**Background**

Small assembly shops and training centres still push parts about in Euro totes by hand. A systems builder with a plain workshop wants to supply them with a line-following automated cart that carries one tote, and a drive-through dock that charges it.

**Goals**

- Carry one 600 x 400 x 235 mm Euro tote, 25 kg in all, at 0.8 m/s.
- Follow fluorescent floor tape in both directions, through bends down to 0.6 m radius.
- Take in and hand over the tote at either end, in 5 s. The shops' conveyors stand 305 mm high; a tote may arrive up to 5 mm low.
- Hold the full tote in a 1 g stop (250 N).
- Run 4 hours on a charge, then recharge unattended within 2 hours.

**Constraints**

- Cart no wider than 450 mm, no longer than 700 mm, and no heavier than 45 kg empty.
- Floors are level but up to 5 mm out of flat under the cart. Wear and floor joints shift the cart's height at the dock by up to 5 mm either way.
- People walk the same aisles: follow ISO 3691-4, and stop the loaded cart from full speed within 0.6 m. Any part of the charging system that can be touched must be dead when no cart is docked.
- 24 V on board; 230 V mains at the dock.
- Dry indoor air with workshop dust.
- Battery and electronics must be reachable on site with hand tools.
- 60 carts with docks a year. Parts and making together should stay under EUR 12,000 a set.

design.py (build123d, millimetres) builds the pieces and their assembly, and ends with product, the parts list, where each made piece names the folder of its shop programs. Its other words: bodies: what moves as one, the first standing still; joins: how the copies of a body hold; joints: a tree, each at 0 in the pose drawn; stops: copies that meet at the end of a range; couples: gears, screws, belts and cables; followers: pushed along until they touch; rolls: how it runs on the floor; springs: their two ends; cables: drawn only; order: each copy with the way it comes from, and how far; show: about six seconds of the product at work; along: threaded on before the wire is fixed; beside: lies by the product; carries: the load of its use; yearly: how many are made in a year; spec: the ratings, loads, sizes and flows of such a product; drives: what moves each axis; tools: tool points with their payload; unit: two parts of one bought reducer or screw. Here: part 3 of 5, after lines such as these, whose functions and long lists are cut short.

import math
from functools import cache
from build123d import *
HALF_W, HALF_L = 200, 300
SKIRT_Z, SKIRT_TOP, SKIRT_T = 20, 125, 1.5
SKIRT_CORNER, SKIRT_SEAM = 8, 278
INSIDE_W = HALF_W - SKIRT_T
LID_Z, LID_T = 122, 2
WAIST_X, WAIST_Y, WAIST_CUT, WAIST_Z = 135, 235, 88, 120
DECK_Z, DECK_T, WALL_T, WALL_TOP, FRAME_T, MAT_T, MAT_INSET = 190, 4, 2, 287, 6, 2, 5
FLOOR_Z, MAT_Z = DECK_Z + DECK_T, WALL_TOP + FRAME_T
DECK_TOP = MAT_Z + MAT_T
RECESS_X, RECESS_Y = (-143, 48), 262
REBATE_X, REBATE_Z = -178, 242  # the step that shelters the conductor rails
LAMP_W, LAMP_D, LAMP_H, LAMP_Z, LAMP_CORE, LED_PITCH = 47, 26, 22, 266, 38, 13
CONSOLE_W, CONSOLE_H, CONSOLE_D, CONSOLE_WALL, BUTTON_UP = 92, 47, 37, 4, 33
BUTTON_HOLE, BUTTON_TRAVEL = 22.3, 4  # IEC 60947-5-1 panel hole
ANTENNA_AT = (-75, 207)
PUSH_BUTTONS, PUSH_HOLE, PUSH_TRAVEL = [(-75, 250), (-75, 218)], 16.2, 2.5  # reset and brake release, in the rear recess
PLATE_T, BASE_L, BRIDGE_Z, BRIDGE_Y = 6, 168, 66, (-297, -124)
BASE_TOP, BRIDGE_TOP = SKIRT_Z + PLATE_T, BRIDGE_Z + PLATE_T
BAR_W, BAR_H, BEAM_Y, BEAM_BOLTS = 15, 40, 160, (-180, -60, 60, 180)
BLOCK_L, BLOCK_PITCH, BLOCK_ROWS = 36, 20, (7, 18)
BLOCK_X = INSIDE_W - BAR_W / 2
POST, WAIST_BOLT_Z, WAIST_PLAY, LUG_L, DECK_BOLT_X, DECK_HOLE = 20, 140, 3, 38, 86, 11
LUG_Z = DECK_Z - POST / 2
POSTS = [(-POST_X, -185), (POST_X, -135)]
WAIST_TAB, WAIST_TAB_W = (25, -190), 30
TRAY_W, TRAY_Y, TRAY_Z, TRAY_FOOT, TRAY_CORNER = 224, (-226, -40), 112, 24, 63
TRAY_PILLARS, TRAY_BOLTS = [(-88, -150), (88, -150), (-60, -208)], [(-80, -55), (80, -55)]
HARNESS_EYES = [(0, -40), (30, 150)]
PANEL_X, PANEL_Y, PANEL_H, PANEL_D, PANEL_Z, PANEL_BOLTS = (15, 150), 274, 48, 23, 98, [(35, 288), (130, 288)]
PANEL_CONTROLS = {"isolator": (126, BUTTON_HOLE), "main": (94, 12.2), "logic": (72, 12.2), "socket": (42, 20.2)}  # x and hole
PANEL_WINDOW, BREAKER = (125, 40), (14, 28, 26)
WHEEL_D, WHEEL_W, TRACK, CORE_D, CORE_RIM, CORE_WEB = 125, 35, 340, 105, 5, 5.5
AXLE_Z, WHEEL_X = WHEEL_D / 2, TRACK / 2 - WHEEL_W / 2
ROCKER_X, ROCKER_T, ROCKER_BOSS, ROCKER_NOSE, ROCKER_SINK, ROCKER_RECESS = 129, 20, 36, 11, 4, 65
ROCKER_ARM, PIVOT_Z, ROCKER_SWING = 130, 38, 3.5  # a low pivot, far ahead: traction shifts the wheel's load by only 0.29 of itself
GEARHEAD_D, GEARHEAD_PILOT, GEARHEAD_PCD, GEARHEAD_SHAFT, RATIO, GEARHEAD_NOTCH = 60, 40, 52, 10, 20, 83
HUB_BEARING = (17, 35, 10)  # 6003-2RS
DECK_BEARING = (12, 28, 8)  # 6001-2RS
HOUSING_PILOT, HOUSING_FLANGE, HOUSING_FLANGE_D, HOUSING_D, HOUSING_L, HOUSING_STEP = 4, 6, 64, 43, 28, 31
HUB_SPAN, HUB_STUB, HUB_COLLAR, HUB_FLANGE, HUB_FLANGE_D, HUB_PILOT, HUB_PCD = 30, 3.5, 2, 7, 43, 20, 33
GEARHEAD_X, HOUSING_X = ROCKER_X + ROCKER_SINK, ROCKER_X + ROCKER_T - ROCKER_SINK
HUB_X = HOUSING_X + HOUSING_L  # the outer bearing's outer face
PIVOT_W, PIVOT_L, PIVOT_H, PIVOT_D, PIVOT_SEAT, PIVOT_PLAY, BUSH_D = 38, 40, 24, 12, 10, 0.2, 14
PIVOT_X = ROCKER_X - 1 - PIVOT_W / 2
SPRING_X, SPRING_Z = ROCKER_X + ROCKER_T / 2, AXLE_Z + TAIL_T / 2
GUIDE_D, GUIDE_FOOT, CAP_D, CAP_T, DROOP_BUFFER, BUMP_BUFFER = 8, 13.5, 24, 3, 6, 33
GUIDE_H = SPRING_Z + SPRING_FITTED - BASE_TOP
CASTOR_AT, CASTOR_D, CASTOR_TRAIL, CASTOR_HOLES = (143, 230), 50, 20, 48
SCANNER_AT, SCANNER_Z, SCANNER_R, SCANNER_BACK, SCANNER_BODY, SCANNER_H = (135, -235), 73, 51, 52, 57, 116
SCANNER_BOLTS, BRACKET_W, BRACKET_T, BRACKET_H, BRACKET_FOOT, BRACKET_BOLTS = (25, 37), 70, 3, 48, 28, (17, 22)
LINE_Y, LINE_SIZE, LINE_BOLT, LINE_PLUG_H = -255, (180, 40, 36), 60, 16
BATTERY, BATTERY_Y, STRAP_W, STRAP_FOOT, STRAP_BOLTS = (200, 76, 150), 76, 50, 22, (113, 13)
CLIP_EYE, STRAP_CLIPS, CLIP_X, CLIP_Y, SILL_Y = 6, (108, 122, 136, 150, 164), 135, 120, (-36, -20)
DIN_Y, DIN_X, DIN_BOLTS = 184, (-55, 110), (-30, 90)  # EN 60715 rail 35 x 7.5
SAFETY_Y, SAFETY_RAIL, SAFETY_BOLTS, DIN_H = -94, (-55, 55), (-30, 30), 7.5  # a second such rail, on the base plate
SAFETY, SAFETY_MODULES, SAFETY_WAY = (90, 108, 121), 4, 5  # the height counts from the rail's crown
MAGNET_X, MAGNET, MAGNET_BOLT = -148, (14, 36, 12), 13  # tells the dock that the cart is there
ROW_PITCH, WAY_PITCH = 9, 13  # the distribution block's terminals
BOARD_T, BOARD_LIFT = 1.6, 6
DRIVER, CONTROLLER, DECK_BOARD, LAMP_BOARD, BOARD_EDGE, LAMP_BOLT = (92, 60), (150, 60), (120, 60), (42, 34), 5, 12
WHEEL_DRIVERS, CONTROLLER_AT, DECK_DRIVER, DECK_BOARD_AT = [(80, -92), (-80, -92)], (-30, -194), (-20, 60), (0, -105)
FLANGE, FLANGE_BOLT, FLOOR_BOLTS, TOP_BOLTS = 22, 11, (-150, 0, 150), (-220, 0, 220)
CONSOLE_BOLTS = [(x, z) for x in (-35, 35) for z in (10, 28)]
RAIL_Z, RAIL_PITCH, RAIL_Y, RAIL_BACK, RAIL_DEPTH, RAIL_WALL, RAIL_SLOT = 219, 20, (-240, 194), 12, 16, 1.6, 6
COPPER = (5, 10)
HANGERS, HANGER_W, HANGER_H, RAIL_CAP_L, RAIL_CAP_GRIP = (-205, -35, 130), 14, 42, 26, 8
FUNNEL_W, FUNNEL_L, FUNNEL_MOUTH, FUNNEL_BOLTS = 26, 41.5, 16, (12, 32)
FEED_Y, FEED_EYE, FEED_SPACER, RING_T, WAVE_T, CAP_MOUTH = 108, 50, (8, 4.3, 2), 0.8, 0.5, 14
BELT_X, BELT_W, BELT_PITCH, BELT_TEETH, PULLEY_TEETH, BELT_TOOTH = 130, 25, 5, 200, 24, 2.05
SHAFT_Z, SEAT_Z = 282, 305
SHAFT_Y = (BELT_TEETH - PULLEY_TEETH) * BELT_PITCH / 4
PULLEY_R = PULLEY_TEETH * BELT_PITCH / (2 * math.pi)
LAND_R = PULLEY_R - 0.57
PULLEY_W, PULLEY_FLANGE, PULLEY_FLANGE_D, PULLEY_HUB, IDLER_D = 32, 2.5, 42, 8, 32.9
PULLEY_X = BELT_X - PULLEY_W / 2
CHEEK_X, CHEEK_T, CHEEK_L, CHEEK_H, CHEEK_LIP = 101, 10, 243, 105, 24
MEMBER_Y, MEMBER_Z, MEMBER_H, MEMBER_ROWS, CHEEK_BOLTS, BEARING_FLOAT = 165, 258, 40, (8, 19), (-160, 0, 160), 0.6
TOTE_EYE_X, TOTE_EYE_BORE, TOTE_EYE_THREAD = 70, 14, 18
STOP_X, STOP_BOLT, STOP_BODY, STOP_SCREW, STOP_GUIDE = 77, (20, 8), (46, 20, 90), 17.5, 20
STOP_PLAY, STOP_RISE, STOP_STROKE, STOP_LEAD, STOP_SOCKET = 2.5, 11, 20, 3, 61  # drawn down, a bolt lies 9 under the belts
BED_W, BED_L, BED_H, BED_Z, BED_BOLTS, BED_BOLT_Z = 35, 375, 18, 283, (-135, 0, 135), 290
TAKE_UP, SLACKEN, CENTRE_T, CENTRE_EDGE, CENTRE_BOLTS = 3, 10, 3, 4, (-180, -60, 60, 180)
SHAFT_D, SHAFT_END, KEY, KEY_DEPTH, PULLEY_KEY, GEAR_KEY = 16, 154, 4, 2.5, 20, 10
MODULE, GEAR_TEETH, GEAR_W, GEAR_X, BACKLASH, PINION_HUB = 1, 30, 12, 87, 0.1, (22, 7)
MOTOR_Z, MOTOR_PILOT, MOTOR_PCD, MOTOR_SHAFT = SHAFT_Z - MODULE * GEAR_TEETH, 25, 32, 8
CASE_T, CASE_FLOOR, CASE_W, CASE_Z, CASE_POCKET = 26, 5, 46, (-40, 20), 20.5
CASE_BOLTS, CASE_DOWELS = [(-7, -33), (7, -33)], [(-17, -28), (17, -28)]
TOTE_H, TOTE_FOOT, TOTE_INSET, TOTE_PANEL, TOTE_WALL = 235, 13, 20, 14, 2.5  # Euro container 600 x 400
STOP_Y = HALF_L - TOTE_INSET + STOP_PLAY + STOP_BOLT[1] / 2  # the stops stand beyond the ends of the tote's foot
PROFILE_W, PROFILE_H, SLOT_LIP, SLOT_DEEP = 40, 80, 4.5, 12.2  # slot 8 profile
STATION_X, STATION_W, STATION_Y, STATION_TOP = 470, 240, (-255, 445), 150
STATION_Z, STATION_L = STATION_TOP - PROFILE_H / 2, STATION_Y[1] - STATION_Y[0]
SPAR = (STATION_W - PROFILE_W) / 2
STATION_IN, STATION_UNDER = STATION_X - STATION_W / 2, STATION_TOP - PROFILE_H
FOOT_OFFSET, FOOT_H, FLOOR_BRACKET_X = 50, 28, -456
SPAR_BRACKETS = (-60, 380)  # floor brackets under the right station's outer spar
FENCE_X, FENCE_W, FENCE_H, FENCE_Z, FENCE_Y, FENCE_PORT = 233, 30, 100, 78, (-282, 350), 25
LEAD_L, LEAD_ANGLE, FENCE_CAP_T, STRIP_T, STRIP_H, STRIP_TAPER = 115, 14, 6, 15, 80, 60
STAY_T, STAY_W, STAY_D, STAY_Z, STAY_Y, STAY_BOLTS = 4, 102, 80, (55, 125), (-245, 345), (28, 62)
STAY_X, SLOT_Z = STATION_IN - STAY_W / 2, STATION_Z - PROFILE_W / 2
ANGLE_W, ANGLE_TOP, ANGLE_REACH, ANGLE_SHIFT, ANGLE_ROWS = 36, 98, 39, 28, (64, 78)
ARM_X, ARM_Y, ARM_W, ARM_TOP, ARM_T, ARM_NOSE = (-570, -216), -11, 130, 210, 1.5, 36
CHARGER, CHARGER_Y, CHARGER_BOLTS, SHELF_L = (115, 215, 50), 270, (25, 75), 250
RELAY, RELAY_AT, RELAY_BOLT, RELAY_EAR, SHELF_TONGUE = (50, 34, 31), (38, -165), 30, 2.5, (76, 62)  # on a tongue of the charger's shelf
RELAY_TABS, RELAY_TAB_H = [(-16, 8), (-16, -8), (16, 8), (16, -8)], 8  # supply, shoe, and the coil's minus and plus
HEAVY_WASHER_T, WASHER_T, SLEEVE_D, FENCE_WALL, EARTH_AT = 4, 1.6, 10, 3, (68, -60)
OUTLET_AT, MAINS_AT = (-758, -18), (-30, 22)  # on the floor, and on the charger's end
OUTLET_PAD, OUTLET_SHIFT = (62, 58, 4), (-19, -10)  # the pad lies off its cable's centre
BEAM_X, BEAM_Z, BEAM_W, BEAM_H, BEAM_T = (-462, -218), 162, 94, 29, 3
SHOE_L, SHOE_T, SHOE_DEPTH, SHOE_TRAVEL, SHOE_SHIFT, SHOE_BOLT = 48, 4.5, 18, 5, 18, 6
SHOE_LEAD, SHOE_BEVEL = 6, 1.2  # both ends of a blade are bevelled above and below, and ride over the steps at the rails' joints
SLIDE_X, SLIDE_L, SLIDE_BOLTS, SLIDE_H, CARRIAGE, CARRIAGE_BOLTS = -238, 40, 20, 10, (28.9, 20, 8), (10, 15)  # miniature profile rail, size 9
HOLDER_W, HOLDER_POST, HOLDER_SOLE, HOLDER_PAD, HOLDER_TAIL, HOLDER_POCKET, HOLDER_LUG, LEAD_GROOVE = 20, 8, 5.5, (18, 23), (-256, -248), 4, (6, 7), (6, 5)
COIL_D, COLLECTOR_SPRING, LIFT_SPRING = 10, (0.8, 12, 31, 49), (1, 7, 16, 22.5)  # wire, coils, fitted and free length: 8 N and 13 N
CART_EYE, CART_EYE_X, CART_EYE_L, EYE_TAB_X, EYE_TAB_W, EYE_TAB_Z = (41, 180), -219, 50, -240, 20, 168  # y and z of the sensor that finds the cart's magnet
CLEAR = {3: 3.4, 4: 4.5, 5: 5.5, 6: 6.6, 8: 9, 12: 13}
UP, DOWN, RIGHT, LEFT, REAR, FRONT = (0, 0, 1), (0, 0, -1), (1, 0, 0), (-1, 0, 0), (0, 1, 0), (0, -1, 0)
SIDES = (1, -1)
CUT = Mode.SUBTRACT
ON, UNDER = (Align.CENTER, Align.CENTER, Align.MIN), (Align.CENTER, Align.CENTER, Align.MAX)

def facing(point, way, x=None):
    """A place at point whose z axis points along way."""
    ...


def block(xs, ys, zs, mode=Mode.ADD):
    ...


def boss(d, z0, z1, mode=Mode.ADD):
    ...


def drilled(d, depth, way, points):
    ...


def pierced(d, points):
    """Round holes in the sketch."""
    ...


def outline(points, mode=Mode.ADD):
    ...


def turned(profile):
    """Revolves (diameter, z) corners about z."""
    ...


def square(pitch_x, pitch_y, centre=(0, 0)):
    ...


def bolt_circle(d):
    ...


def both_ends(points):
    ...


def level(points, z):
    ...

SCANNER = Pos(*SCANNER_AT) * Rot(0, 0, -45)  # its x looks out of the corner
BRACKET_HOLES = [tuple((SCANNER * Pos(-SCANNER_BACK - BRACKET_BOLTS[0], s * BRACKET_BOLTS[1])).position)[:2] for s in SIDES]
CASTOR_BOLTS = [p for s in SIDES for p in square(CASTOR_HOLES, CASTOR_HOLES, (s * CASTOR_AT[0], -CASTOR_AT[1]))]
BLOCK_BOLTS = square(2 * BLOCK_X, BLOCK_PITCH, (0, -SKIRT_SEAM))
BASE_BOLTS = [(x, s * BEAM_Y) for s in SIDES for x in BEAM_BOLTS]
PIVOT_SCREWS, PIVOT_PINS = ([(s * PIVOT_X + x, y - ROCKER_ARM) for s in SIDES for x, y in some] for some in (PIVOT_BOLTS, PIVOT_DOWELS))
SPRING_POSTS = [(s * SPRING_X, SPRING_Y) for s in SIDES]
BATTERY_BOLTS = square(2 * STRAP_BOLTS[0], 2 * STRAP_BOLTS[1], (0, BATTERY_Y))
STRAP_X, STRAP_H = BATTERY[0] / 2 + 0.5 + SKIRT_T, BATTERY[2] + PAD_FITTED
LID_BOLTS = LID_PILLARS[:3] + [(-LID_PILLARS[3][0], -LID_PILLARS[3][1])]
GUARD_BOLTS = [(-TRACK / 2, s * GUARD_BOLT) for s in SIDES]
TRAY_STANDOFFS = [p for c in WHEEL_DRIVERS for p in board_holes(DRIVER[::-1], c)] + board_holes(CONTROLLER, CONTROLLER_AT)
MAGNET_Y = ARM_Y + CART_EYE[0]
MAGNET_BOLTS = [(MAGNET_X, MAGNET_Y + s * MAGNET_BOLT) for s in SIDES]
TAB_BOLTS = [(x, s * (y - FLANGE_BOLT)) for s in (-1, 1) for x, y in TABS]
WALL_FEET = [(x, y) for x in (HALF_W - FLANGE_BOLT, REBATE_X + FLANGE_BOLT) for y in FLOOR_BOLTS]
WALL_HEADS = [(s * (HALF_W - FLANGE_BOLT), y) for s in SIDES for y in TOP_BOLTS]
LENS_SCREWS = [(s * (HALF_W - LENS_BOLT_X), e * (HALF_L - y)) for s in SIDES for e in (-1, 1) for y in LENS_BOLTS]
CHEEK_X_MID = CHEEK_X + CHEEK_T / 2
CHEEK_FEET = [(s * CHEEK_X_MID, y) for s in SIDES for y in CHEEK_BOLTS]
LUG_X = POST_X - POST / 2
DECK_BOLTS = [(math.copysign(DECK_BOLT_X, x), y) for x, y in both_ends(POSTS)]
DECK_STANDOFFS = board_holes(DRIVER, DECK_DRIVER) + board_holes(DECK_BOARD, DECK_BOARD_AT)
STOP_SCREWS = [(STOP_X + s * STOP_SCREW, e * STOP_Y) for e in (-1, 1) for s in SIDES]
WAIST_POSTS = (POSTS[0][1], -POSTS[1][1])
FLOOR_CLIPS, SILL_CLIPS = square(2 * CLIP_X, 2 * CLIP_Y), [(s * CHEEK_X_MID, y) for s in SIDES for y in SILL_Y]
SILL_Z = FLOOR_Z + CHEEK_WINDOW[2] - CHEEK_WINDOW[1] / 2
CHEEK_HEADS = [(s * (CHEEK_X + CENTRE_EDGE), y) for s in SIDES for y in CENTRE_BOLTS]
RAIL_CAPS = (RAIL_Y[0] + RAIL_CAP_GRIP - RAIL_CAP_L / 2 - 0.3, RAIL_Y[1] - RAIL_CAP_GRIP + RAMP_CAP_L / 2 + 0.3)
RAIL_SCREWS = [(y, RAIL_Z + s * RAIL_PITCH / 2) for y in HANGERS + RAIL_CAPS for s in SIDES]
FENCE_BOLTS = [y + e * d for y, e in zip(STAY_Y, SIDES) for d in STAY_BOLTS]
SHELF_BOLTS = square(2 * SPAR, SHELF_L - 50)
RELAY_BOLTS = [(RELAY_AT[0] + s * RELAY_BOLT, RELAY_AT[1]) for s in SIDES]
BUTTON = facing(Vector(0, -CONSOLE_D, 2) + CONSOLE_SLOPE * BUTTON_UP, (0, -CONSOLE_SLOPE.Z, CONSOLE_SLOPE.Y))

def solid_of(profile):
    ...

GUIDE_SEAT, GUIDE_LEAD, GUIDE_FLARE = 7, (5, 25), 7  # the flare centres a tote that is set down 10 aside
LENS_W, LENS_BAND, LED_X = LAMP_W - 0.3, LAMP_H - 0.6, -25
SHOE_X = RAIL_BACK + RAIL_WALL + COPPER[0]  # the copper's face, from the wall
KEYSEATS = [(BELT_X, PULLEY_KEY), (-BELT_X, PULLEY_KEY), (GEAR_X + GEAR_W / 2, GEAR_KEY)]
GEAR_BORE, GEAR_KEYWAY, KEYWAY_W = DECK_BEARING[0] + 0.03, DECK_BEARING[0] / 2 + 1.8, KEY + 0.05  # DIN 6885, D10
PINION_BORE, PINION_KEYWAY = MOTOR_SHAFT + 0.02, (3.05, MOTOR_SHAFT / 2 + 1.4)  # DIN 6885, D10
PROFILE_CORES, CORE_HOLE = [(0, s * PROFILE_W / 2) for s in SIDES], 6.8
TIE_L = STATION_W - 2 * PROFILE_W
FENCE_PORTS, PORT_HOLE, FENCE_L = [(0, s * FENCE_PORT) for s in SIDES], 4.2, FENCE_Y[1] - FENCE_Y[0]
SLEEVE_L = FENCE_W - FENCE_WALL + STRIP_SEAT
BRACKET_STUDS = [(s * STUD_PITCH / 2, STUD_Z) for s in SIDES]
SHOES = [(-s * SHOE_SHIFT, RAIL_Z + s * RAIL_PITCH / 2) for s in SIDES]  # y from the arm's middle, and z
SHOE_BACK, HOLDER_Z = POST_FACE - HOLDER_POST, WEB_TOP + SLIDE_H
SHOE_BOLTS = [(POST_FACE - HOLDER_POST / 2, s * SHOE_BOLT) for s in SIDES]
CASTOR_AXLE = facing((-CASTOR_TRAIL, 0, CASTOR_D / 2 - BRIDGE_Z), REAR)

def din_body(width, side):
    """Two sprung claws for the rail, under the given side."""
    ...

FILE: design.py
def make_cart_magnet():
    """Hangs under z = 0"""
    with BuildPart() as magnet:
        Box(*MAGNET, align=UNDER)
        fillet(magnet.edges().filter_by(Axis.Z), 2)
        drilled(CLEAR[4], MAGNET[2], DOWN, [(0, s * MAGNET_BOLT, 0) for s in SIDES])
    return magnet.part


def make_distribution_block():
    """Three rows of six ways, each a plus and a minus terminal"""
    with BuildPart() as terminals:
        din_body(3 * ROW_PITCH, [(39, 4), (39, 52)])
        drilled(4, 3, DOWN, [(k * ROW_PITCH, (n - 2.5) * WAY_PITCH + s * 3, 52) for k in (-1, 0, 1) for n in range(6) for s in SIDES])
    return terminals.part


def make_button_body():
    with BuildPart() as body:
        turned([(14.2, 5), (27, 5), (28, 4), (28, 0), (22, 0), (22, -24), (20, -26), (0, -26), (0, -8), (14.2, -8)])
    return body.part


def make_button_head():
    with BuildPart() as head:
        turned([(0, 20), (14, 20), (16, 21), (24, 20.5), (30, 18.5), (32, 15), (32, 5 + BUTTON_TRAVEL), (14, 5 + BUTTON_TRAVEL), (14, -4), (0, -4)])
    return head.part


def make_isolator():
    with BuildPart() as switch:
        turned([(8.2, 10), (26, 10), (29, 8), (29, 0), (22, 0), (22, -30), (0, -30), (0, -8), (12.2, -8), (12.2, -4), (8.2, -4)])
    return switch.part


def make_isolator_knob():
    with BuildPart() as knob:
        turned(solid_of([(8, 11), (8, -4.1), (12, -4.1), (12, -7.9)]))
        block((-4, 4), (-14, 14), (10.2, 24))
    return knob.part


def make_breaker():
    """Its shoulder lies behind the panel, whose face is z = 0"""
    with BuildPart() as breaker:
        with Locations((0, 0, -SKIRT_T)):
            Box(*BREAKER, align=UNDER)
        turned(solid_of([(7, 14), (7, 8), (12, 8), (12, -SKIRT_T)]))
    return breaker.part


SOCKET_THREAD, SOCKET_FRONT, SOCKET_FLANGE, SOCKET_BACK, SOCKET_CUP, SOCKET_BORE, SOCKET_PINS, SOCKET_PIN = 20, 13, (24, 2.5), 8.5, 5, 17, 11, 2  # GX20, four pins: plus, minus and a pilot pair


def make_socket_shell():
    """Its flange lies behind the panel"""
    with BuildPart() as shell:
        boss(SOCKET_THREAD, -SOCKET_BACK, SOCKET_FRONT)
        boss(SOCKET_FLANGE[0], -SOCKET_FLANGE[1], 0)
        chamfer(shell.faces().sort_by(Axis.Z)[-1].edges(), 0.4)
        boss(SOCKET_BORE, -SOCKET_BACK, SOCKET_FRONT, CUT)
        with Locations((0, SOCKET_BORE / 2, 0)):  # the slot for the plug's key
            Box(2.2, 1.2, SOCKET_FRONT, align=ON, mode=CUT)
    return shell.part


def make_socket_insert():
    with BuildPart() as insert:
        boss(SOCKET_BORE - 0.06, -SOCKET_BACK, 1)
        with PolarLocations(SOCKET_PINS / 2, 4, start_angle=45):
            boss(SOCKET_PIN + 0.06, -SOCKET_BACK, 1, CUT)
    return insert.part


def make_socket_pins():
    tail = -SOCKET_BACK - SOCKET_CUP
    with BuildPart() as pins:
        with PolarLocations(SOCKET_PINS / 2, 4, start_angle=45):
            boss(SOCKET_PIN, tail, SOCKET_FRONT - 2)
        chamfer(pins.faces().group_by(Axis.Z)[-1].edges(), 0.2 * SOCKET_PIN)
        with PolarLocations(SOCKET_PINS / 2, 4, start_angle=45):  # solder cups
            boss(0.64 * SOCKET_PIN, tail, tail + SOCKET_CUP - 0.5, CUT)
    return pins.part


def make_unit_nut(m, af, z0, z1):
    with BuildPart() as nut:
        with BuildSketch(Plane.XY.offset(z0)):
            RegularPolygon(af / 2, 6, major_radius=False)
            Circle(m / 2 + 0.04, mode=CUT)
        extrude(amount=z1 - z0)
    return nut.part


PUSH_DEPTH, PUSH_TAB = 26, 7


def make_push_button_body():
    with BuildPart() as body:
        turned([(12.2, 2), (16.4, 2), (18, 1.2), (18, 0), (16, 0), (16, -15), (14, -15), (14, -PUSH_DEPTH), (0, -PUSH_DEPTH), (0, -0.6 - PUSH_TRAVEL), (12.2, -0.6 - PUSH_TRAVEL)])
        with Locations(*[(x, 0, -PUSH_DEPTH) for x in (-4, 0, 4)]):  # solder tabs
            Box(0.5, 2.8, PUSH_TAB, align=UNDER)
        drilled(1.2, 10, RIGHT, [(-5, 0, 2 - PUSH_DEPTH - PUSH_TAB)])
    return body.part


def make_push_button_head():
    with BuildPart() as head:
        boss(12, -0.5, 2.3)
        fillet(head.edges().sort_by(Axis.Z)[-1], 0.25)
    return head.part


def make_antenna_socket():
    """The deck's lead screws on at its inner end."""
    with BuildPart() as socket:
        turned(solid_of([(6.35, 8), (6.35, -WALL_T), (9, -WALL_T), (9, -WALL_T - 2), (6.35, -WALL_T - 2), (6.35, -12)]))
    return socket.part


def make_antenna():
    """Screws on along z, and is hinged up along y."""
    with BuildPart() as antenna:
        turned([(6.35, 2.5), (10, 2.5), (10, 20), (0, 20), (0, 9), (6.35, 9)])
        with Locations(facing((0, -6, 20), REAR)):
            Cylinder(5.2, 16, align=ON)
            Cone(4.8, 3.4, 83, align=ON)
    return antenna.part


def make_ring_terminal():
    with BuildPart() as lug:
        with BuildSketch():
            Circle(4)
            Rectangle(12, 4, align=(Align.MIN, Align.CENTER))
            Circle(2.15, mode=CUT)
        extrude(amount=RING_T)
        with Locations(facing((8, 0, 3), RIGHT)):
            Cylinder(2.8, 9, align=ON)
    return lug.part


# ---- Bought: conveyor
def make_deck_motor():
    with BuildPart() as motor:
        turned([(8.1, 2.5), (MOTOR_PILOT - 0.04, 2.5), (MOTOR_PILOT - 0.04, 0), (42, 0), (42, -50), (40, -50), (40, -52), (41.8, -52), (41.8, -117), (36, -117), (36, -131), (0, -131), (0, -14), (14, -14), (14, -10), (8.1, -10)])
        drilled(4, 8, DOWN, level(bolt_circle(MOTOR_PCD), 0))
    return motor.part


def make_deck_motor_shaft():
    with BuildPart() as shaft:
        turned(solid_of([(7.2, 22), (MOTOR_SHAFT, 21.6), (MOTOR_SHAFT, -10.1), (13, -10.1), (13, -13.9)]))
        with BuildSketch(Plane.YZ):
            with Locations((0, 13)):
                SlotOverall(16, 3, rotation=90)
        extrude(amount=PINION_KEYWAY[1] - 0.2)
    return shaft.part


def make_pulley():
    """HTD 5M; a groove lies on +x, over the keyway."""
    with BuildPart() as pulley:
        boss(2 * LAND_R - 0.02, 0, PULLEY_W)
        with BuildSketch():
            with PolarLocations(LAND_R, PULLEY_TEETH):
                SlotOverall(2 * BELT_TOOTH + 0.5, 3.3)
        extrude(amount=PULLEY_W, mode=CUT)
        boss(PULLEY_FLANGE_D, 0, PULLEY_FLANGE)
        boss(PULLEY_FLANGE_D, PULLEY_W - PULLEY_FLANGE, PULLEY_W)
        boss(27, PULLEY_W, PULLEY_W + PULLEY_HUB)
        boss(GEAR_BORE, 0, PULLEY_W + PULLEY_HUB, CUT)
        block((0, GEAR_KEYWAY), (-KEYWAY_W / 2, KEYWAY_W / 2), (0, PULLEY_W + PULLEY_HUB), CUT)
        drilled(4, 14, REAR, [(0, 0, PULLEY_W + PULLEY_HUB / 2)])
    return pulley.part


def make_belt():
    """Round axes at x = -SHAFT_Y and SHAFT_Y, with a thick gripping back."""
    run, arc = 2 * SHAFT_Y, math.pi * PULLEY_R

    def along(s, r):
        lap, s = divmod(s, run + arc)
        a = (s - run) / PULLEY_R
        x, y = (s - SHAFT_Y, r) if s < run else (SHAFT_Y + r * math.sin(a), r * math.cos(a))
        return (-x, -y) if lap % 2 else (x, y)

    tip = IDLER_D / 2 + 0.02
    inside = [along(k * BELT_PITCH + u, r) for k in range(BELT_TEETH) for u, r in ((-1.5, LAND_R + 0.03), (-0.6, tip), (0.6, tip), (1.5, LAND_R + 0.03))]
    with BuildPart() as belt:
        with BuildSketch():
            SlotCenterToCenter(run, 2 * (SEAT_Z - SHAFT_Z))
            outline(inside, CUT)
        extrude(amount=BELT_W / 2, both=True)
    return belt.part


STOP_HEEL = 10  # the bolt's armature


def make_stop_solenoid():
    """Hangs under z = 0; +y faces the tote."""
    with BuildPart() as solenoid:
        Box(*STOP_BODY, align=UNDER)
        Box(STOP_BOLT[0] + 0.2, STOP_BOLT[1] + 0.2, STOP_GUIDE, align=UNDER, mode=CUT)
        with Locations((0, 0, -STOP_GUIDE)):
            Box(STOP_BOLT[0] + 4, STOP_BOLT[1] + 4, STOP_HEEL + STOP_STROKE + 0.1, align=UNDER, mode=CUT)
        block((-24, -12), (STOP_BODY[1] / 2, STOP_BODY[1] / 2 + 6), (-STOP_SOCKET - 3, 3 - STOP_SOCKET))  # keyed socket
        drilled(4, 10, DOWN, [(s * STOP_SCREW, 0, 0) for s in SIDES])
    return solenoid.part

def make_stop_bolt():
    with BuildPart() as bolt:
        with Locations((0, 0, -STOP_GUIDE - 0.05)):
            Box(*STOP_BOLT, SEAT_Z + STOP_RISE - WALL_TOP + STOP_GUIDE, align=ON)
            Box(STOP_BOLT[0] + 3.8, STOP_BOLT[1] + 3.8, STOP_HEEL, align=UNDER)
        chamfer(bolt.edges().group_by(Axis.Z)[-1].filter_by(Axis.X), STOP_LEAD)
    return bolt.part


def make_tote_sensor():
    with BuildPart() as sensor:
        turned(solid_of([(10, MEMBER_H), (12, MEMBER_H - 1), (12, -14), (8, -14), (8, -20)]))
    return sensor.part


def make_tote():
    top, w, l = TOTE_H, 2 * HALF_W, 2 * HALF_L
    sill, lintel, panel, hole_in, hole_z = 33, 186, 142, 25, 195
    with BuildPart() as tote:
        with BuildSketch(Plane.XY.offset(TOTE_FOOT)):
            RectangleRounded(w, l, 12)
        extrude(amount=top - TOTE_FOOT)
        with BuildSketch():
            RectangleRounded(w - 2 * TOTE_INSET, l - 2 * TOTE_INSET, 10)
        extrude(amount=TOTE_FOOT)
        with BuildSketch(Plane.XY.offset(4)):
            RectangleRounded(w - 2 * (TOTE_INSET + TOTE_WALL), l - 2 * (TOTE_INSET + TOTE_WALL), 8)
        extrude(amount=top, mode=CUT)
        with BuildSketch(Plane.XY.offset(TOTE_FOOT + 3)):
            RectangleRounded(w - 2 * (TOTE_PANEL + TOTE_WALL), l - 2 * (TOTE_PANEL + TOTE_WALL), 8)
        extrude(amount=top, mode=CUT)
        with BuildSketch(Plane.XY.offset(top - 16)):  # stacking ledge
            RectangleRounded(w - 18, l - 18, 8)
        extrude(amount=16, mode=CUT)
        for s in SIDES:
            end = Plane((0, s * HALF_L, 0), (-s, 0, 0), (0, s, 0))
            with BuildSketch(end):  # end panel under its waved grip
                with BuildLine():
                    Polyline((-panel, lintel), (-panel, sill), (panel, sill), (panel, lintel))
                    Spline((panel, lintel), (92, lintel + 10), (40, lintel + 2), (0, lintel), (-40, lintel + 2), (-92, lintel + 10), (-panel, lintel))
                make_face()
                with Locations((0, sill - 3)):
                    Rectangle(120, 14)
                with Locations((hole_in - HALF_W, hole_z), (HALF_W - hole_in, hole_z)):
                    Circle(4.5)
            extrude(amount=-TOTE_PANEL, mode=CUT)
            with BuildSketch(end):  # ribs of the grip, and the groove under the rim
                with Locations((0, 207)):
                    with GridLocations(13, 0, 9, 1):
                        Rectangle(9, 26)
                with Locations((0, top - 9)):
                    Rectangle(w - 70, 4)
            extrude(amount=-5, mode=CUT)
            flank = Plane((s * HALF_W, 0, 0), (0, s, 0), (s, 0, 0))
            with BuildSketch(flank):  # side panel
                with Locations((0, (sill + lintel + 4) / 2)):
                    RectangleRounded(500, lintel - sill, 4)
                with Locations((hole_in - HALF_L, hole_z), (HALF_L - hole_in, hole_z)):
                    Circle(4.5)
            extrude(amount=-TOTE_PANEL, mode=CUT)
            with BuildSketch(flank):  # slots under the rim
                with Locations((0, top - 9)):
                    with GridLocations(125, 0, 4, 1):
                        Rectangle(40, 4)
            extrude(amount=-5, mode=CUT)
    return tote.part


# ---- Bought: dock
def make_foot_stud(length):
    with BuildPart() as stud:
        turned(solid_of([(10, FOOT_H + length), (12, FOOT_H + length - 1), (12, FOOT_H), (9, FOOT_H), (9, 12), (15, 10), (15, 4)]))
        with BuildSketch(Plane.XY.offset(FOOT_H)):
            RegularPolygon(8.5, 6, major_radius=False)
        extrude(amount=-7)
    return stud.part


def make_foot_base():
    with BuildPart() as base:
        turned([(0, 0), (80, 0), (80, 4), (77, 6), (64, 7), (62, 8.5), (48, 9), (46, 10.5), (28, 12), (23, 15), (9, 15), (9, 12), (15, 10), (15, 4), (0, 4)])
    return base.part


def make_charger():
    with BuildPart() as charger:
        Box(*CHARGER, align=ON)
        with BuildSketch(Plane.XY.offset(CHARGER[2])):
            with GridLocations(15, 14, 7, 13):
                Rectangle(10, 4)
        extrude(amount=-1, mode=CUT)
        drilled(4, 6, UP, level(square(2 * CHARGER_BOLTS[0], 2 * CHARGER_BOLTS[1]), 0))
        drilled(16, 10, REAR, [(MAINS_AT[0], -CHARGER[1] / 2, MAINS_AT[1])])
    return charger.part


def make_cable_gland():
    with BuildPart() as gland:
        turned([(8, -8), (16, -8), (16, 0), (21, 0), (21, 4), (16, 4), (16, 8), (21, 8), (21, 18), (14, 22), (8, 22)])
    return gland.part


def make_light_strip():
    with BuildPart() as strip:
        Box(560, 20, 6, align=ON)
    return strip.part


def slide_section(play=0.0):
    """The rail of a size 9 miniature profile guide, 9 x 6.5."""
    half = [(4.5 + play, -play), (4.5 + play, 2.9), (3.7 + play, 3.8), (3.7 + play, 4.4), (4.5 + play, 5.2), (4.5 + play, 6.2 + play), (4.2 + play, 6.5 + play)]
    with BuildSketch(Plane.YZ) as section:
        outline(half + [(-x, y) for x, y in half[::-1]])
    return section.sketch


def make_slide_rail():
    """Screwed on from below"""
    with BuildPart() as rail:
        extrude(slide_section(), SLIDE_L / 2, both=True)
        drilled(4, SLIDE_H, UP, [(s * SLIDE_BOLTS / 2, 0, 0) for s in SIDES])
    return rail.part


def make_slide_carriage():
    """A steel block between two plastic end caps"""
    length, width, height = CARRIAGE
    with BuildPart() as carriage:
        with Locations((0, 0, SLIDE_H - height)):
            Box(length - 10, width, height, align=ON)
            Box(length, width - 0.6, height - 0.4, align=ON)
        extrude(slide_section(0.15), length, both=True, mode=CUT)
        drilled(3, 3, DOWN, level(square(*CARRIAGE_BOLTS), SLIDE_H))
    return carriage.part


def make_collector_shoe():
    face, half, neck = REBATE_X - SHOE_X, SHOE_L / 2, HOLDER_W / 2
    flank = [(face, half - SHOE_LEAD), (face - 4, half), (face - 9, half), (face - 12, neck), (SHOE_BACK, neck)]
    nose = [(half - SHOE_LEAD, -SHOE_T / 2), (half, SHOE_BEVEL - SHOE_T / 2), (half, SHOE_T / 2 - SHOE_BEVEL), (half - SHOE_LEAD, SHOE_T / 2)]
    with BuildPart() as shoe:
        with BuildSketch():
            outline(flank + [(x, -y) for x, y in flank[::-1]])
            pierced(3.2, SHOE_BOLTS)
        extrude(amount=SHOE_T / 2, both=True)
        with BuildSketch(Plane.YZ.offset(SHOE_BACK)):
            outline(nose + [(-y, z) for y, z in nose[::-1]])
        extrude(amount=face - SHOE_BACK, mode=Mode.INTERSECT)
    return shoe.part


def make_cart_sensor():
    """Its face is z = 0"""
    with BuildPart() as sensor:
        turned(solid_of([(10, 0), (12, -1), (12, 6 - CART_EYE_L), (8, 6 - CART_EYE_L), (8, -CART_EYE_L)]))
    return sensor.part


def make_dock_relay():
    """Contacts and coil end in four tabs on top"""
    with BuildPart() as relay:
        Box(*RELAY, align=ON)
        with BuildSketch():
            SlotCenterToCenter(2 * RELAY_BOLT, 12)
            pierced(CLEAR[4], [(s * RELAY_BOLT, 0) for s in SIDES])
        extrude(amount=RELAY_EAR)
        with Locations(*level(RELAY_TABS, RELAY[2])):
            Box(0.8, 6.3, RELAY_TAB_H, align=ON)
    return relay.part


def make_floor_outlet():
    with BuildPart() as outlet:
        with BuildSketch():
            with Locations(OUTLET_SHIFT):
                RectangleRounded(*OUTLET_PAD[:2], 12)
        extrude(amount=OUTLET_PAD[2])
        chamfer(outlet.edges().group_by(Axis.Z)[-1], 2)
        turned(solid_of([(14, 14), (18, 0)]))
    return outlet.part


# ---- Where the copies stand. Pairs are listed right then left, or front then rear.
FLIP, HOME = Rot(0, 0, 180), Location()
WHEEL_SIDES, DECK_ENDS = ("right", "left"), ("front", "rear")


def twice(*places):
    """The cart is the same when turned end for end."""
    return [*places, *(FLIP * p for p in places)]


def along(way, points):
    return [facing(p, way) for p in points]


def across(x, y, z, way=1, x_dir=None):
    """On both sides, z pointing outward (way 1) or inward (-1)."""
    return [facing((s * x, y, z), (s * way, 0, 0), x_dir) for s in SIDES]


def on_axle(x):
    return across(x, 0, AXLE_Z)


def round_each(places, points, z=0):
    return [p * Pos(x, y, z) for p in places for x, y in points]


def on_rail(x, y, z=RAIL_Z, way=REAR):
    return facing((REBATE_X - x, y, z), way, LEFT)


RAIL_LEVELS = [RAIL_Z + s * RAIL_PITCH / 2 for s in SIDES]
FEEDS = [facing((REBATE_X - RAIL_BACK - RAIL_WALL, FEED_Y, z), RIGHT, FRONT) for z in RAIL_LEVELS]  # on the copper's back
CASTORS = [Pos(x, y, BRIDGE_Z) * Rot(0, 0, -90) for y in (-CASTOR_AT[1], CASTOR_AT[1]) for x in (CASTOR_AT[0], -CASTOR_AT[0])]
LENSES = [facing((s * HALF_W, e * HALF_L, LAMP_Z), (0, 0, -s * e), (s, 0, 0)) for s in SIDES for e in (-1, 1)]
CONSOLES = twice(Pos(0, -RECESS_Y, FLOOR_Z))
ANTENNA = facing((ANTENNA_AT[0], -RECESS_Y, ANTENNA_AT[1]), FRONT)
PUSHES = [facing((x, RECESS_Y, z), REAR) for x, z in PUSH_BUTTONS]
ON_PANEL = {name: facing((x, PANEL_Y + SKIRT_T, PANEL_Z), REAR) for name, (x, _) in PANEL_CONTROLS.items()}
MOTOR = facing((CHEEK_X - CASE_T, SHAFT_Y, MOTOR_Z), RIGHT)
MOTOR_TURNED = MOTOR * Rot(0, 0, 90 + 180 / GEAR_TEETH)
PINION = MOTOR_TURNED * Pos(0, 0, GEAR_X - CHEEK_X + CASE_T)
PULLEYS = across(PULLEY_X, SHAFT_Y, SHAFT_Z, x_dir=UP)
IDLER_SEATS = [p * Pos(0, 0, z) for p in across(PULLEY_X, -SHAFT_Y, SHAFT_Z) for z in (0, PULLEY_W - DECK_BEARING[2])]
HUB_SEATS = [p * Pos(0, 0, -z) for p in on_axle(HUB_X) for z in (HUB_BEARING[2], HUB_SPAN)]
STOPS = [Pos(STOP_X, -STOP_Y, WALL_TOP), Pos(STOP_X, STOP_Y, WALL_TOP) * FLIP]
TOTE_EYES = twice(Pos(TOTE_EYE_X, -MEMBER_Y, MEMBER_Z))
BOARD_Z = TRAY_Z + WALL_T + BOARD_LIFT
MODULE_X = {"diodes": -29.5, "relay": -7, "breaker": 11, "contactors": (29, 47), "pack": 65, "block": 87.5, "ends": (-46, 104)}
SAFETY_AT = Pos(0, SAFETY_Y, BASE_TOP)
TIE_Y = (STATION_Y[0] + PROFILE_W / 2, STATION_Y[1] - PROFILE_W / 2)
LEAD_WAY = [(s * math.sin(math.radians(LEAD_ANGLE)), math.cos(math.radians(LEAD_ANGLE)), 0) for s in SIDES]
LEAD_TIPS = [facing(Vector(s * FENCE_X, FENCE_Y[1], FENCE_Z) + Vector(w) * LEAD_L, w, (s * w[1], -s * w[0], 0)) for s, w in zip(SIDES, LEAD_WAY)]
GUIDE_CAPS = [facing((s * FENCE_X, FENCE_Y[0], FENCE_Z), FRONT) for s in SIDES] + LEAD_TIPS
STAYS = [Pos(s * STAY_X, y, 0) * turn for y, turn in zip(STAY_Y, (HOME, FLIP)) for s in SIDES]
ANGLES = [Pos(x, y, 0) * turn for y, turn in zip(STAY_Y, (HOME, FLIP)) for x in (STAY_X, -STAY_X - ANGLE_SHIFT)]
INNER_FEET = [p * Pos(0, -ANGLE_REACH, 0) for p in ANGLES]
OUTER_FEET = [Pos(x, y, 0) for x in (STATION_X, -STATION_X - FOOT_OFFSET) for y in TIE_Y]
BUTTRESS_Y = STAY_Y[0] + STAY_D
SHELF_AT = Pos(-STATION_X, CHARGER_Y, STATION_UNDER)
SHELF_SCREWS = [(x - STATION_X, y + CHARGER_Y) for x, y in SHELF_BOLTS]
STAY_FIXINGS = [(y, SLOT_Z) for y in FENCE_BOLTS]
SLEEVES = [p for y, z in STAY_FIXINGS for p in across(FENCE_X + FENCE_W / 2 - FENCE_WALL, y, z, -1)]
EARTH = SHELF_AT * facing((*EARTH_AT, 0), UP, FRONT)
BUTTRESS_FIXING = (BUTTRESS_Y + PROFILE_W / 2, SLOT_Z + PROFILE_W)
FLOOR_BRACKETS = [Pos(FLOOR_BRACKET_X, y, 0) for y in TIE_Y] + [Pos(STATION_X + SPAR, y, 0) * Rot(0, 0, -90) for y in SPAR_BRACKETS]
BRACKET_STUD_PLACES = [p * facing((x, -PROFILE_W / 2 - STAY_T, z), REAR) for p in FLOOR_BRACKETS for x, z in BRACKET_STUDS]
ARM = Pos(0, ARM_Y, 0)
HOLDERS = [ARM * Pos(0, y, 0) for y, _ in SHOES]
LIFT_Z = BEAM_Z - LIFT_SPRING[2]

AT = {
    "Base plate": [Pos(0, 0, SKIRT_Z)],
    "Cross beam": twice(Pos(0, -BEAM_Y, BASE_TOP)),
    "Base screw": along(DOWN, level(BASE_BOLTS, SKIRT_Z)),
    "Castor bridge": twice(Pos(0, 0, BRIDGE_Z)),
    "Bridge screw": along(UP, level(BASE_BOLTS, BRIDGE_TOP)),
    "Cover block": twice(*[Pos(s * BLOCK_X, -SKIRT_SEAM, BASE_TOP) for s in SIDES]),
    "Block screw": along(UP, level(both_ends(BLOCK_BOLTS), BRIDGE_TOP)),
    "Deck post": along(UP, level(both_ends(POSTS), BRIDGE_TOP)),
    "Post foot screw": along(DOWN, level(both_ends(POSTS), BRIDGE_Z)),
    "Castor plate": CASTORS,
    "Castor fork": CASTORS,
    "Castor wheel": [p * CASTOR_AXLE for p in CASTORS],
    "Castor screw": along(DOWN, level(both_ends(CASTOR_BOLTS), BRIDGE_Z - 2)),
    "Line sensor": twice(Pos(0, LINE_Y, BRIDGE_Z)),
    "Line sensor screw": twice(*along(UP, [(s * LINE_BOLT, LINE_Y, BRIDGE_TOP) for s in SIDES])),
    "Rocker": along(RIGHT, [(s * SPRING_X - ROCKER_T / 2, 0, AXLE_Z) for s in SIDES]),
    "Bearing housing": on_axle(HOUSING_X),
    "Hub bearing outer ring": HUB_SEATS,
    "Hub bearing inner ring": HUB_SEATS,
    "Hub spacer": on_axle(HUB_X - HUB_SPAN + HUB_BEARING[2]),
    "Hub shaft": on_axle(HUB_X),
    "Hub circlip": on_axle(HUB_X - HUB_SPAN - 1),
    **dict.fromkeys(("Gearhead", "Gearhead shaft", "Motor stator", "Motor rotor", "Motor brake", "Motor encoder"), on_axle(GEARHEAD_X)),
    "Housing screw": round_each(on_axle(HOUSING_X + HOUSING_FLANGE), bolt_circle(GEARHEAD_PCD)),
    "Wheel core": on_axle(WHEEL_X),
    "Tyre": on_axle(WHEEL_X),
    "Wheel screw": round_each(on_axle(WHEEL_X + WHEEL_W), bolt_circle(HUB_PCD)),
    "Pivot block": [Pos(s * PIVOT_X, -ROCKER_ARM, BASE_TOP) for s in SIDES],
    "Pivot bush": [facing((s * PIVOT_X + k * PIVOT_W / 2, -ROCKER_ARM, PIVOT_Z), (k, 0, 0)) for s in SIDES for k in SIDES],
    "Pivot dowel": along(DOWN, level(PIVOT_PINS, BASE_TOP + 7)),
    "Pivot pin": across(ROCKER_X, -ROCKER_ARM, PIVOT_Z),
    "Pivot circlip": across(ROCKER_X + ROCKER_T, -ROCKER_ARM, PIVOT_Z),
    "Pivot screw": along(DOWN, level(PIVOT_SCREWS, SKIRT_Z)),
    "Spring post": along(UP, level(SPRING_POSTS, BASE_TOP)),
    "Spring post screw": along(DOWN, level(SPRING_POSTS, SKIRT_Z)),
    "Droop buffer": along(UP, level(SPRING_POSTS, BASE_TOP + GUIDE_FOOT)),
    "Bump buffer": along(UP, level(SPRING_POSTS, BASE_TOP + GUIDE_H - BUMP_BUFFER)),
    "Rocker spring": along(UP, level(SPRING_POSTS, SPRING_Z)),
    "Spring cap": along(UP, level(SPRING_POSTS, BASE_TOP + GUIDE_H)),
    "Spring cap screw": along(UP, level(SPRING_POSTS, BASE_TOP + GUIDE_H + CAP_T)),
    "Battery tray": [Pos(0, BATTERY_Y, BASE_TOP)],
    "Battery": [Pos(0, BATTERY_Y, BASE_TOP + SKIRT_T)],
    "Battery strap": [Pos(0, BATTERY_Y, BASE_TOP + SKIRT_T)],
    "Battery pad": [Pos(0, BATTERY_Y, BASE_TOP + SKIRT_T + STRAP_H)],
    "Strap cable clip": [p for z in STRAP_CLIPS for p in across(STRAP_X, BATTERY_Y, z)],
    "Strap screw": along(UP, level(BATTERY_BOLTS, BASE_TOP + 2 * SKIRT_T)),
    "Tray pillar": along(UP, level(TRAY_PILLARS, BRIDGE_TOP)),
    "Electronics tray": [Pos(0, 0, BASE_TOP)],
    "Tray standoff": along(DOWN, level(TRAY_STANDOFFS, BOARD_Z)),
    "Tray foot screw": along(UP, level(TRAY_BOLTS, BASE_TOP + WALL_T)),
    "Tray top screw": along(UP, level(TRAY_PILLARS, TRAY_Z + WALL_T)),
    "Driver board": [facing(p, UP, FRONT) for p in level(WHEEL_DRIVERS, BOARD_Z)] + [Pos(*DECK_DRIVER, FLOOR_Z + BOARD_LIFT)],
    "Controller board": [Pos(*CONTROLLER_AT, BOARD_Z)],
    "Deck board": [Pos(*DECK_BOARD_AT, FLOOR_Z + BOARD_LIFT)],
    "Board screw": along(UP, level(TRAY_STANDOFFS, BOARD_Z + BOARD_T) + level(DECK_STANDOFFS, FLOOR_Z + BOARD_LIFT + BOARD_T)),
    "DIN rail": [Pos(0, DIN_Y, BRIDGE_TOP)],
    "Safety rail": [SAFETY_AT],
    "DIN rail screw": along(UP, [(x, DIN_Y, BRIDGE_TOP + 1) for x in DIN_BOLTS] + [(x, SAFETY_Y, BASE_TOP + 1) for x in SAFETY_BOLTS]),
    "Safety controller": [SAFETY_AT],
    "Contactor": [Pos(x, DIN_Y, BRIDGE_TOP) for x in MODULE_X["contactors"]],
    **{name: [Pos(MODULE_X[what], DIN_Y, BRIDGE_TOP)] for name, what in (("Charge diode", "diodes"), ("Charge relay", "relay"), ("Charge breaker", "breaker"), ("Pack terminal", "pack"), ("Distribution block", "block"))},
    "DIN end clamp": [Pos(x, DIN_Y, BRIDGE_TOP) for x in MODULE_X["ends"]],
    "Safety end clamp": [SAFETY_AT * Pos(s * (SAFETY[0] / 2 + 3), 0, 0) for s in SIDES],
    "Service panel": [Pos(0, 0, BRIDGE_TOP)],
    "Service panel screw": along(UP, level(PANEL_BOLTS, BRIDGE_TOP + SKIRT_T)),
    **dict.fromkeys(("Isolator", "Isolator knob"), [ON_PANEL["isolator"]]),
    "Main breaker": [ON_PANEL["main"]],
    "Logic breaker": [ON_PANEL["logic"]],
    "Breaker nut": [ON_PANEL["main"], ON_PANEL["logic"]],
    **dict.fromkeys(("Socket shell", "Socket insert", "Socket pins"), [ON_PANEL["socket"] * Pos(0, 0, -SKIRT_T)]),
    "Socket nut": [ON_PANEL["socket"] * Pos(0, 0, -2)],
    "Scanner bracket": twice(SCANNER * Pos(-SCANNER_BACK, 0, BRIDGE_TOP)),
    **dict.fromkeys(("Scanner body", "Scanner hood", "Scanner display"), twice(SCANNER * Pos(0, 0, SCANNER_Z))),
    "Scanner screw": twice(*[SCANNER * facing((-SCANNER_BACK - BRACKET_T, s * SCANNER_BOLTS[0], SCANNER_Z + SCANNER_BOLTS[1]), LEFT) for s in SIDES]),
    "Bracket screw": along(UP, level(both_ends(BRACKET_HOLES), BRIDGE_TOP + BRACKET_T)),
    "Waist cover": twice(Pos(0, 0, WAIST_Z)),
    "Waist clinch nut": along(DOWN, level(both_ends([WAIST_TAB]), DECK_Z - SKIRT_T)),
    "Waist tab screw": along(UP, level(both_ends([WAIST_TAB]), FLOOR_Z)),
    "Waist screw": twice(*along(LEFT, [(-WAIST_X, y, WAIST_BOLT_Z) for y in WAIST_POSTS])),
    "Lid pillar": along(UP, level(both_ends(LID_BOLTS), BRIDGE_TOP)),
    "Lid": twice(Pos(0, 0, LID_Z)),
    "Wheel guard": twice(Pos(-TRACK / 2, 0, LID_Z + LID_T)),
    "Guard screw": along(DOWN, level(both_ends(GUARD_BOLTS), LID_Z)),
    "Lid screw": along(UP, level(both_ends(LID_BOLTS), LID_Z + LID_T)),
    "End cover": [Pos(0, -HALF_L, 0)],
    "Rear cover": [FLIP * Pos(0, -HALF_L, 0)],
    "Side cover": twice(facing((INSIDE_W, 0, 0), RIGHT)),
    "Cover screw": twice(*along(RIGHT, [(HALF_W, e * SKIRT_SEAM + k * BLOCK_PITCH / 2, BASE_TOP + z) for e in SIDES for k in SIDES for z in BLOCK_ROWS] + [(HALF_W, e * BEAM_Y, BASE_TOP + BLOCK_ROWS[1]) for e in SIDES])),
    "Deck plate": [Pos(0, 0, DECK_Z)],
    "Deck standoff": along(DOWN, level(DECK_STANDOFFS, FLOOR_Z + BOARD_LIFT)),
    "Deck grommet": along(UP, level(HARNESS_EYES, DECK_Z)),
    "Cart magnet": [Pos(MAGNET_X, MAGNET_Y, DECK_Z)],
    "Magnet screw": along(DOWN, level(MAGNET_BOLTS, DECK_Z - MAGNET[2])),
    "Deck lug": twice(*along(RIGHT, [(-LUG_X, y, LUG_Z) for y in WAIST_POSTS])),
    "Lug screw": twice(*along(LEFT, [(-WAIST_X, y, LUG_Z) for y in WAIST_POSTS])),
    "Deck washer": along(UP, level(DECK_BOLTS, FLOOR_Z)),
    "Deck screw": along(UP, level(DECK_BOLTS, FLOOR_Z + HEAVY_WASHER_T)),
    "Deck cable clip": [facing(p, UP, REAR) for p in level(FLOOR_CLIPS, FLOOR_Z)] + along(UP, level(SILL_CLIPS, SILL_Z)),
    **dict.fromkeys(("Deck front", "Deck rear", "Plain side", "Rail side"), [HOME]),
    "Foot clinch nut": along(UP, level(WALL_FEET + TAB_BOLTS, FLOOR_Z + WALL_T)),
    "Head clinch nut": along(DOWN, level(WALL_HEADS + TAB_BOLTS, WALL_TOP - WALL_T)),
    "Wall screw": along(DOWN, level(WALL_FEET + TAB_BOLTS, DECK_Z)),
    "Lamp lens": LENSES,
    "Lens screw": along(UP, level(LENS_SCREWS, WALL_TOP)),
    "Lamp board": [p * facing((LED_X, LAMP_D + BOARD_T, 0), FRONT) for p in LENSES],
    "Lamp board screw": [p * facing((LED_X, LAMP_D + BOARD_T, s * LAMP_BOLT), REAR) for p in LENSES for s in SIDES],
    "Console": CONSOLES,
    "Console screw": [p * facing((x, WALL_T, z), REAR) for p in CONSOLES for x, z in CONSOLE_BOLTS],
    "Stop button body": [p * BUTTON for p in CONSOLES],
    "Stop button head": [p * BUTTON for p in CONSOLES],
    "Panel nut": [p * facing((0, 0, -t), DOWN) for p, t in (*((c * BUTTON, CONSOLE_WALL) for c in CONSOLES), (ON_PANEL["isolator"], SKIRT_T))],
    **dict.fromkeys(("Push button body", "Push button head", "Push button nut"), PUSHES),
    **dict.fromkeys(("Antenna socket", "Antenna nut", "Antenna"), [ANTENNA]),
    "Rail sheath": [on_rail(RAIL_BACK, RAIL_Y[0], z) for z in RAIL_LEVELS],
    "Rail conductor": [on_rail(SHOE_X - COPPER[0] / 2, RAIL_Y[0], z) for z in RAIL_LEVELS],
    "Feed spacer": FEEDS,
    "Ring terminal": [p * Pos(0, 0, FEED_SPACER[2]) for p in FEEDS],
    "Feed washer": [p * Pos(0, 0, FEED_SPACER[2] + RING_T) for p in FEEDS],
    "Feed screw": [p * Pos(0, 0, FEED_SPACER[2] + RING_T + WAVE_T) for p in FEEDS],
    "Feed grommet": [facing((REBATE_X, FEED_EYE, RAIL_Z), RIGHT)],
    "Rail hanger": [on_rail(0, y) for y in HANGERS],
    "Rail cap": [on_rail(0, RAIL_CAPS[0])],
    "Ramp cap": [on_rail(0, RAIL_CAPS[1], way=FRONT)],
    "Hanger screw": along(RIGHT, [(REBATE_X + WALL_T, y, z) for y, z in RAIL_SCREWS]),
    "Entry funnel": [on_rail(0, -HALF_L)],
    "Funnel screw": along(RIGHT, [(REBATE_X + WALL_T, y - HALF_L, RAIL_Z) for y in FUNNEL_BOLTS]),
    "Motor cheek": [facing((CHEEK_X, 0, FLOOR_Z), RIGHT)],
    "Plain cheek": [facing((-CHEEK_X, 0, FLOOR_Z), LEFT, FRONT)],
    "Cheek screw": along(DOWN, level(CHEEK_FEET, DECK_Z)),
    "Shaft bearing outer ring": across(CHEEK_X, SHAFT_Y, SHAFT_Z),
    "Shaft bearing inner ring": across(CHEEK_X, SHAFT_Y, SHAFT_Z),
    "Belt shaft": [facing((0, SHAFT_Y, SHAFT_Z), RIGHT, UP)],
    "Pulley key": along(UP, [(x, SHAFT_Y, SHAFT_Z + DECK_BEARING[0] / 2 - KEY_DEPTH) for x, _ in KEYSEATS[:2]]),
    "Gear key": [Pos(KEYSEATS[2][0], SHAFT_Y, SHAFT_Z + DECK_BEARING[0] / 2 - KEY_DEPTH)],
    "Shaft gear": [facing((GEAR_X, SHAFT_Y, SHAFT_Z), RIGHT, UP)],
    "Gear spacer": [facing((GEAR_X + GEAR_W, SHAFT_Y, SHAFT_Z), RIGHT)],
    "Pulley": PULLEYS,
    "Pulley set screw": [p * facing((0, DECK_BEARING[0] / 2 + 6, PULLEY_W + PULLEY_HUB / 2), REAR) for p in PULLEYS],
    "Gear case": [MOTOR],
    "Deck motor": [MOTOR],
    "Deck motor shaft": [MOTOR_TURNED],
    "Deck motor screw": round_each([MOTOR], bolt_circle(MOTOR_PCD), CASE_FLOOR),
    "Motor gear": [PINION],
    "Gear set screw": [PINION * facing((PINION_KEYWAY[1] - 0.2 + 5, 0, -PINION_HUB[1] / 2), RIGHT)],
    "Case dowel": [MOTOR * facing((x, y, CASE_T + 6), DOWN) for x, y in CASE_DOWELS],
    "Case screw": [MOTOR * facing((x, y, 0), DOWN) for x, y in CASE_BOLTS],
    "Cross member": twice(Pos(0, -MEMBER_Y, MEMBER_Z)),
    "Member screw": [facing((s * (CHEEK_X + CHEEK_T), e * MEMBER_Y, MEMBER_Z + z), (s, 0, 0)) for s in SIDES for e in SIDES for z in MEMBER_ROWS],
    "Stop solenoid": STOPS,
    "Stop bolt": STOPS,
    "Stop screw": along(UP, level(STOP_SCREWS, MAT_Z)),
    "Tote sensor": TOTE_EYES,
    "Sensor nut": [p * facing((0, 0, 0), DOWN) for p in TOTE_EYES],
    "Idler": across(PULLEY_X, -SHAFT_Y, SHAFT_Z),
    "Idler bearing outer ring": IDLER_SEATS,
    "Idler bearing inner ring": IDLER_SEATS,

    "Idler spacer": across(PULLEY_X + DECK_BEARING[2], -SHAFT_Y, SHAFT_Z),
    "Idler axle": across(CHEEK_X + CHEEK_T, -SHAFT_Y, SHAFT_Z),
    "Idler circlip": across(PULLEY_X + PULLEY_W, -SHAFT_Y, SHAFT_Z),
    "Axle washer": across(CHEEK_X, -SHAFT_Y, SHAFT_Z, -1),
    "Axle nut": across(CHEEK_X - 2, -SHAFT_Y, SHAFT_Z, -1),
    "Take-up screw": along(FRONT, [(s * CHEEK_X_MID, -CHEEK_L, SHAFT_Z) for s in SIDES]),
    "Belt bed": twice(Pos(CHEEK_X + CHEEK_T, 0, BED_Z)),
    "Bed screw": twice(*along(LEFT, [(CHEEK_X, y, BED_BOLT_Z) for y in BED_BOLTS])),
    "Belt": along(RIGHT, [(s * BELT_X, 0, SHAFT_Z) for s in SIDES]),
    "Top frame": [Pos(0, 0, WALL_TOP)],
    "Top frame screw": along(UP, level(TAB_BOLTS, MAT_Z)),
    "Top cover": [Pos(0, 0, MAT_Z)],
    "Tote guide": twice(Pos(HALF_W - FLANGE_BOLT, 0, DECK_TOP)),
    "Guide screw": along(UP, level(WALL_HEADS, DECK_TOP + GUIDE_SEAT)),
    "Centre cover": [Pos(0, 0, FLOOR_Z + CHEEK_H)],
    "Centre screw": along(UP, level(CHEEK_HEADS, FLOOR_Z + CHEEK_H + CENTRE_T)),
    "Tote": [Pos(0, 0, SEAT_Z)],
}
DOCK = {
    "Station spar": [facing((s * STATION_X + k * SPAR, STATION_Y[0], STATION_Z), REAR, (k, 0, 0)) for s in SIDES for k in SIDES],
    "Station tie": [facing((s * (STATION_X - TIE_L / 2), y, STATION_Z), (s, 0, 0), (0, s, 0)) for s in SIDES for y in TIE_Y],
    "Frame screw": [facing((s * STATION_X + k * (STATION_W / 2 - SLOT_DEEP), y, STATION_Z + z), (k, 0, 0)) for s in SIDES for k in SIDES for y in TIE_Y for _, z in PROFILE_CORES],
    "Short foot stud": OUTER_FEET,
    "Short foot base": OUTER_FEET,
    "Long foot stud": INNER_FEET,
    "Long foot base": INNER_FEET,
    "Lower foot nut": [p * Pos(0, 0, z - 6) for feet, z in ((OUTER_FEET, STATION_UNDER), (INNER_FEET, ANGLE_TOP - STAY_T)) for p in feet],
    "Upper foot nut": [p * Pos(0, 0, ANGLE_TOP) for p in INNER_FEET],
    "Stay": STAYS,
    "Stay screw": [p for y, z in STAY_FIXINGS for p in across(STATION_IN - STAY_T, y, z, -1)],
    "Side slot nut": [p for y, z in STAY_FIXINGS + [BUTTRESS_FIXING] for p in across(STATION_IN + SLOT_LIP, y, z, -1)],
    "Stay buttress": [facing((s * (STATION_IN - PROFILE_W / 2), BUTTRESS_Y, STATION_Z), REAR, LEFT) for s in SIDES],
    "Buttress washer": across(STATION_IN - PROFILE_W, *BUTTRESS_FIXING, -1),
    "Buttress screw": across(STATION_IN - PROFILE_W - HEAVY_WASHER_T, *BUTTRESS_FIXING, -1),
    "Foot angle": ANGLES,
    "Angle screw": [p * facing((0, -STAY_T, z), FRONT) for p in ANGLES for z in ANGLE_ROWS],
    "Angle nut": [p * facing((0, STAY_T, z), REAR) for p in ANGLES for z in ANGLE_ROWS],
    "Guide rail": [facing((s * FENCE_X, FENCE_Y[0], FENCE_Z), REAR, (s, 0, 0)) for s in SIDES],
    "Lead-in rail": [p * Rot(180, 0, 0) for p in LEAD_TIPS],
    "Guide cap": GUIDE_CAPS,
    "Guide cap screw": round_each(GUIDE_CAPS, FENCE_PORTS, FENCE_CAP_T),
    "Guide strip": across(FENCE_X - FENCE_W / 2, FENCE_Y[0], FENCE_Z, -1),
    "Strip sleeve": SLEEVES,
    "Strip washer": [p * Pos(0, 0, SLEEVE_L) for p in SLEEVES],
    "Strip screw": [p * Pos(0, 0, SLEEVE_L + WASHER_T) for p in SLEEVES],
    "Strip nut": [p for y, z in STAY_FIXINGS for p in across(FENCE_X + FENCE_W / 2 + STAY_T, y, z)],
    "Floor bracket": FLOOR_BRACKETS,
    "Floor bracket screw": [p * facing((0, 0, STATION_UNDER - STAY_T), DOWN) for p in FLOOR_BRACKETS],
    "Bracket stud": BRACKET_STUD_PLACES,
    "Anchor foot": FLOOR_BRACKETS,
    "Stud washer": [p * Pos(0, 0, 2 * STAY_T) for p in BRACKET_STUD_PLACES],
    "Stud nut": [p * Pos(0, 0, 2 * STAY_T + WASHER_T) for p in BRACKET_STUD_PLACES],
    "Lower slot nut": [p * facing((0, 0, STATION_UNDER + SLOT_LIP), DOWN) for p in FLOOR_BRACKETS] + [facing(p, DOWN, REAR) for p in level(SHELF_SCREWS, STATION_UNDER + SLOT_LIP)],
    "Charger shelf": [SHELF_AT * Pos(0, 0, -WALL_T)],
    "Shelf screw": along(DOWN, level(SHELF_SCREWS, STATION_UNDER - WALL_T)),
    "Charger": [SHELF_AT],
    "Charger screw": [SHELF_AT * facing(p, DOWN) for p in level(square(2 * CHARGER_BOLTS[0], 2 * CHARGER_BOLTS[1]), -WALL_T)],
    "Earth screw": [EARTH * facing((0, 0, -WALL_T), DOWN)],
    "Earth terminal": [EARTH],
    "Earth washer": [EARTH * Pos(0, 0, RING_T)],
    "Earth nut": [EARTH * Pos(0, 0, RING_T + WAVE_T)],
    "Dock relay": [SHELF_AT * Pos(*RELAY_AT)],
    "Relay screw": [SHELF_AT * facing(p, UP) for p in level(RELAY_BOLTS, RELAY_EAR)],
    "Relay nut": [SHELF_AT * facing(p, DOWN) for p in level(RELAY_BOLTS, -WALL_T)],
    "Cable gland": [SHELF_AT * facing((MAINS_AT[0], -CHARGER[1] / 2, MAINS_AT[1]), FRONT)],
    "Light strip": [facing((k * TIE_L / 2 - STATION_X, sum(STATION_Y) / 2, STATION_Z), (-k, 0, 0)) for k in SIDES],
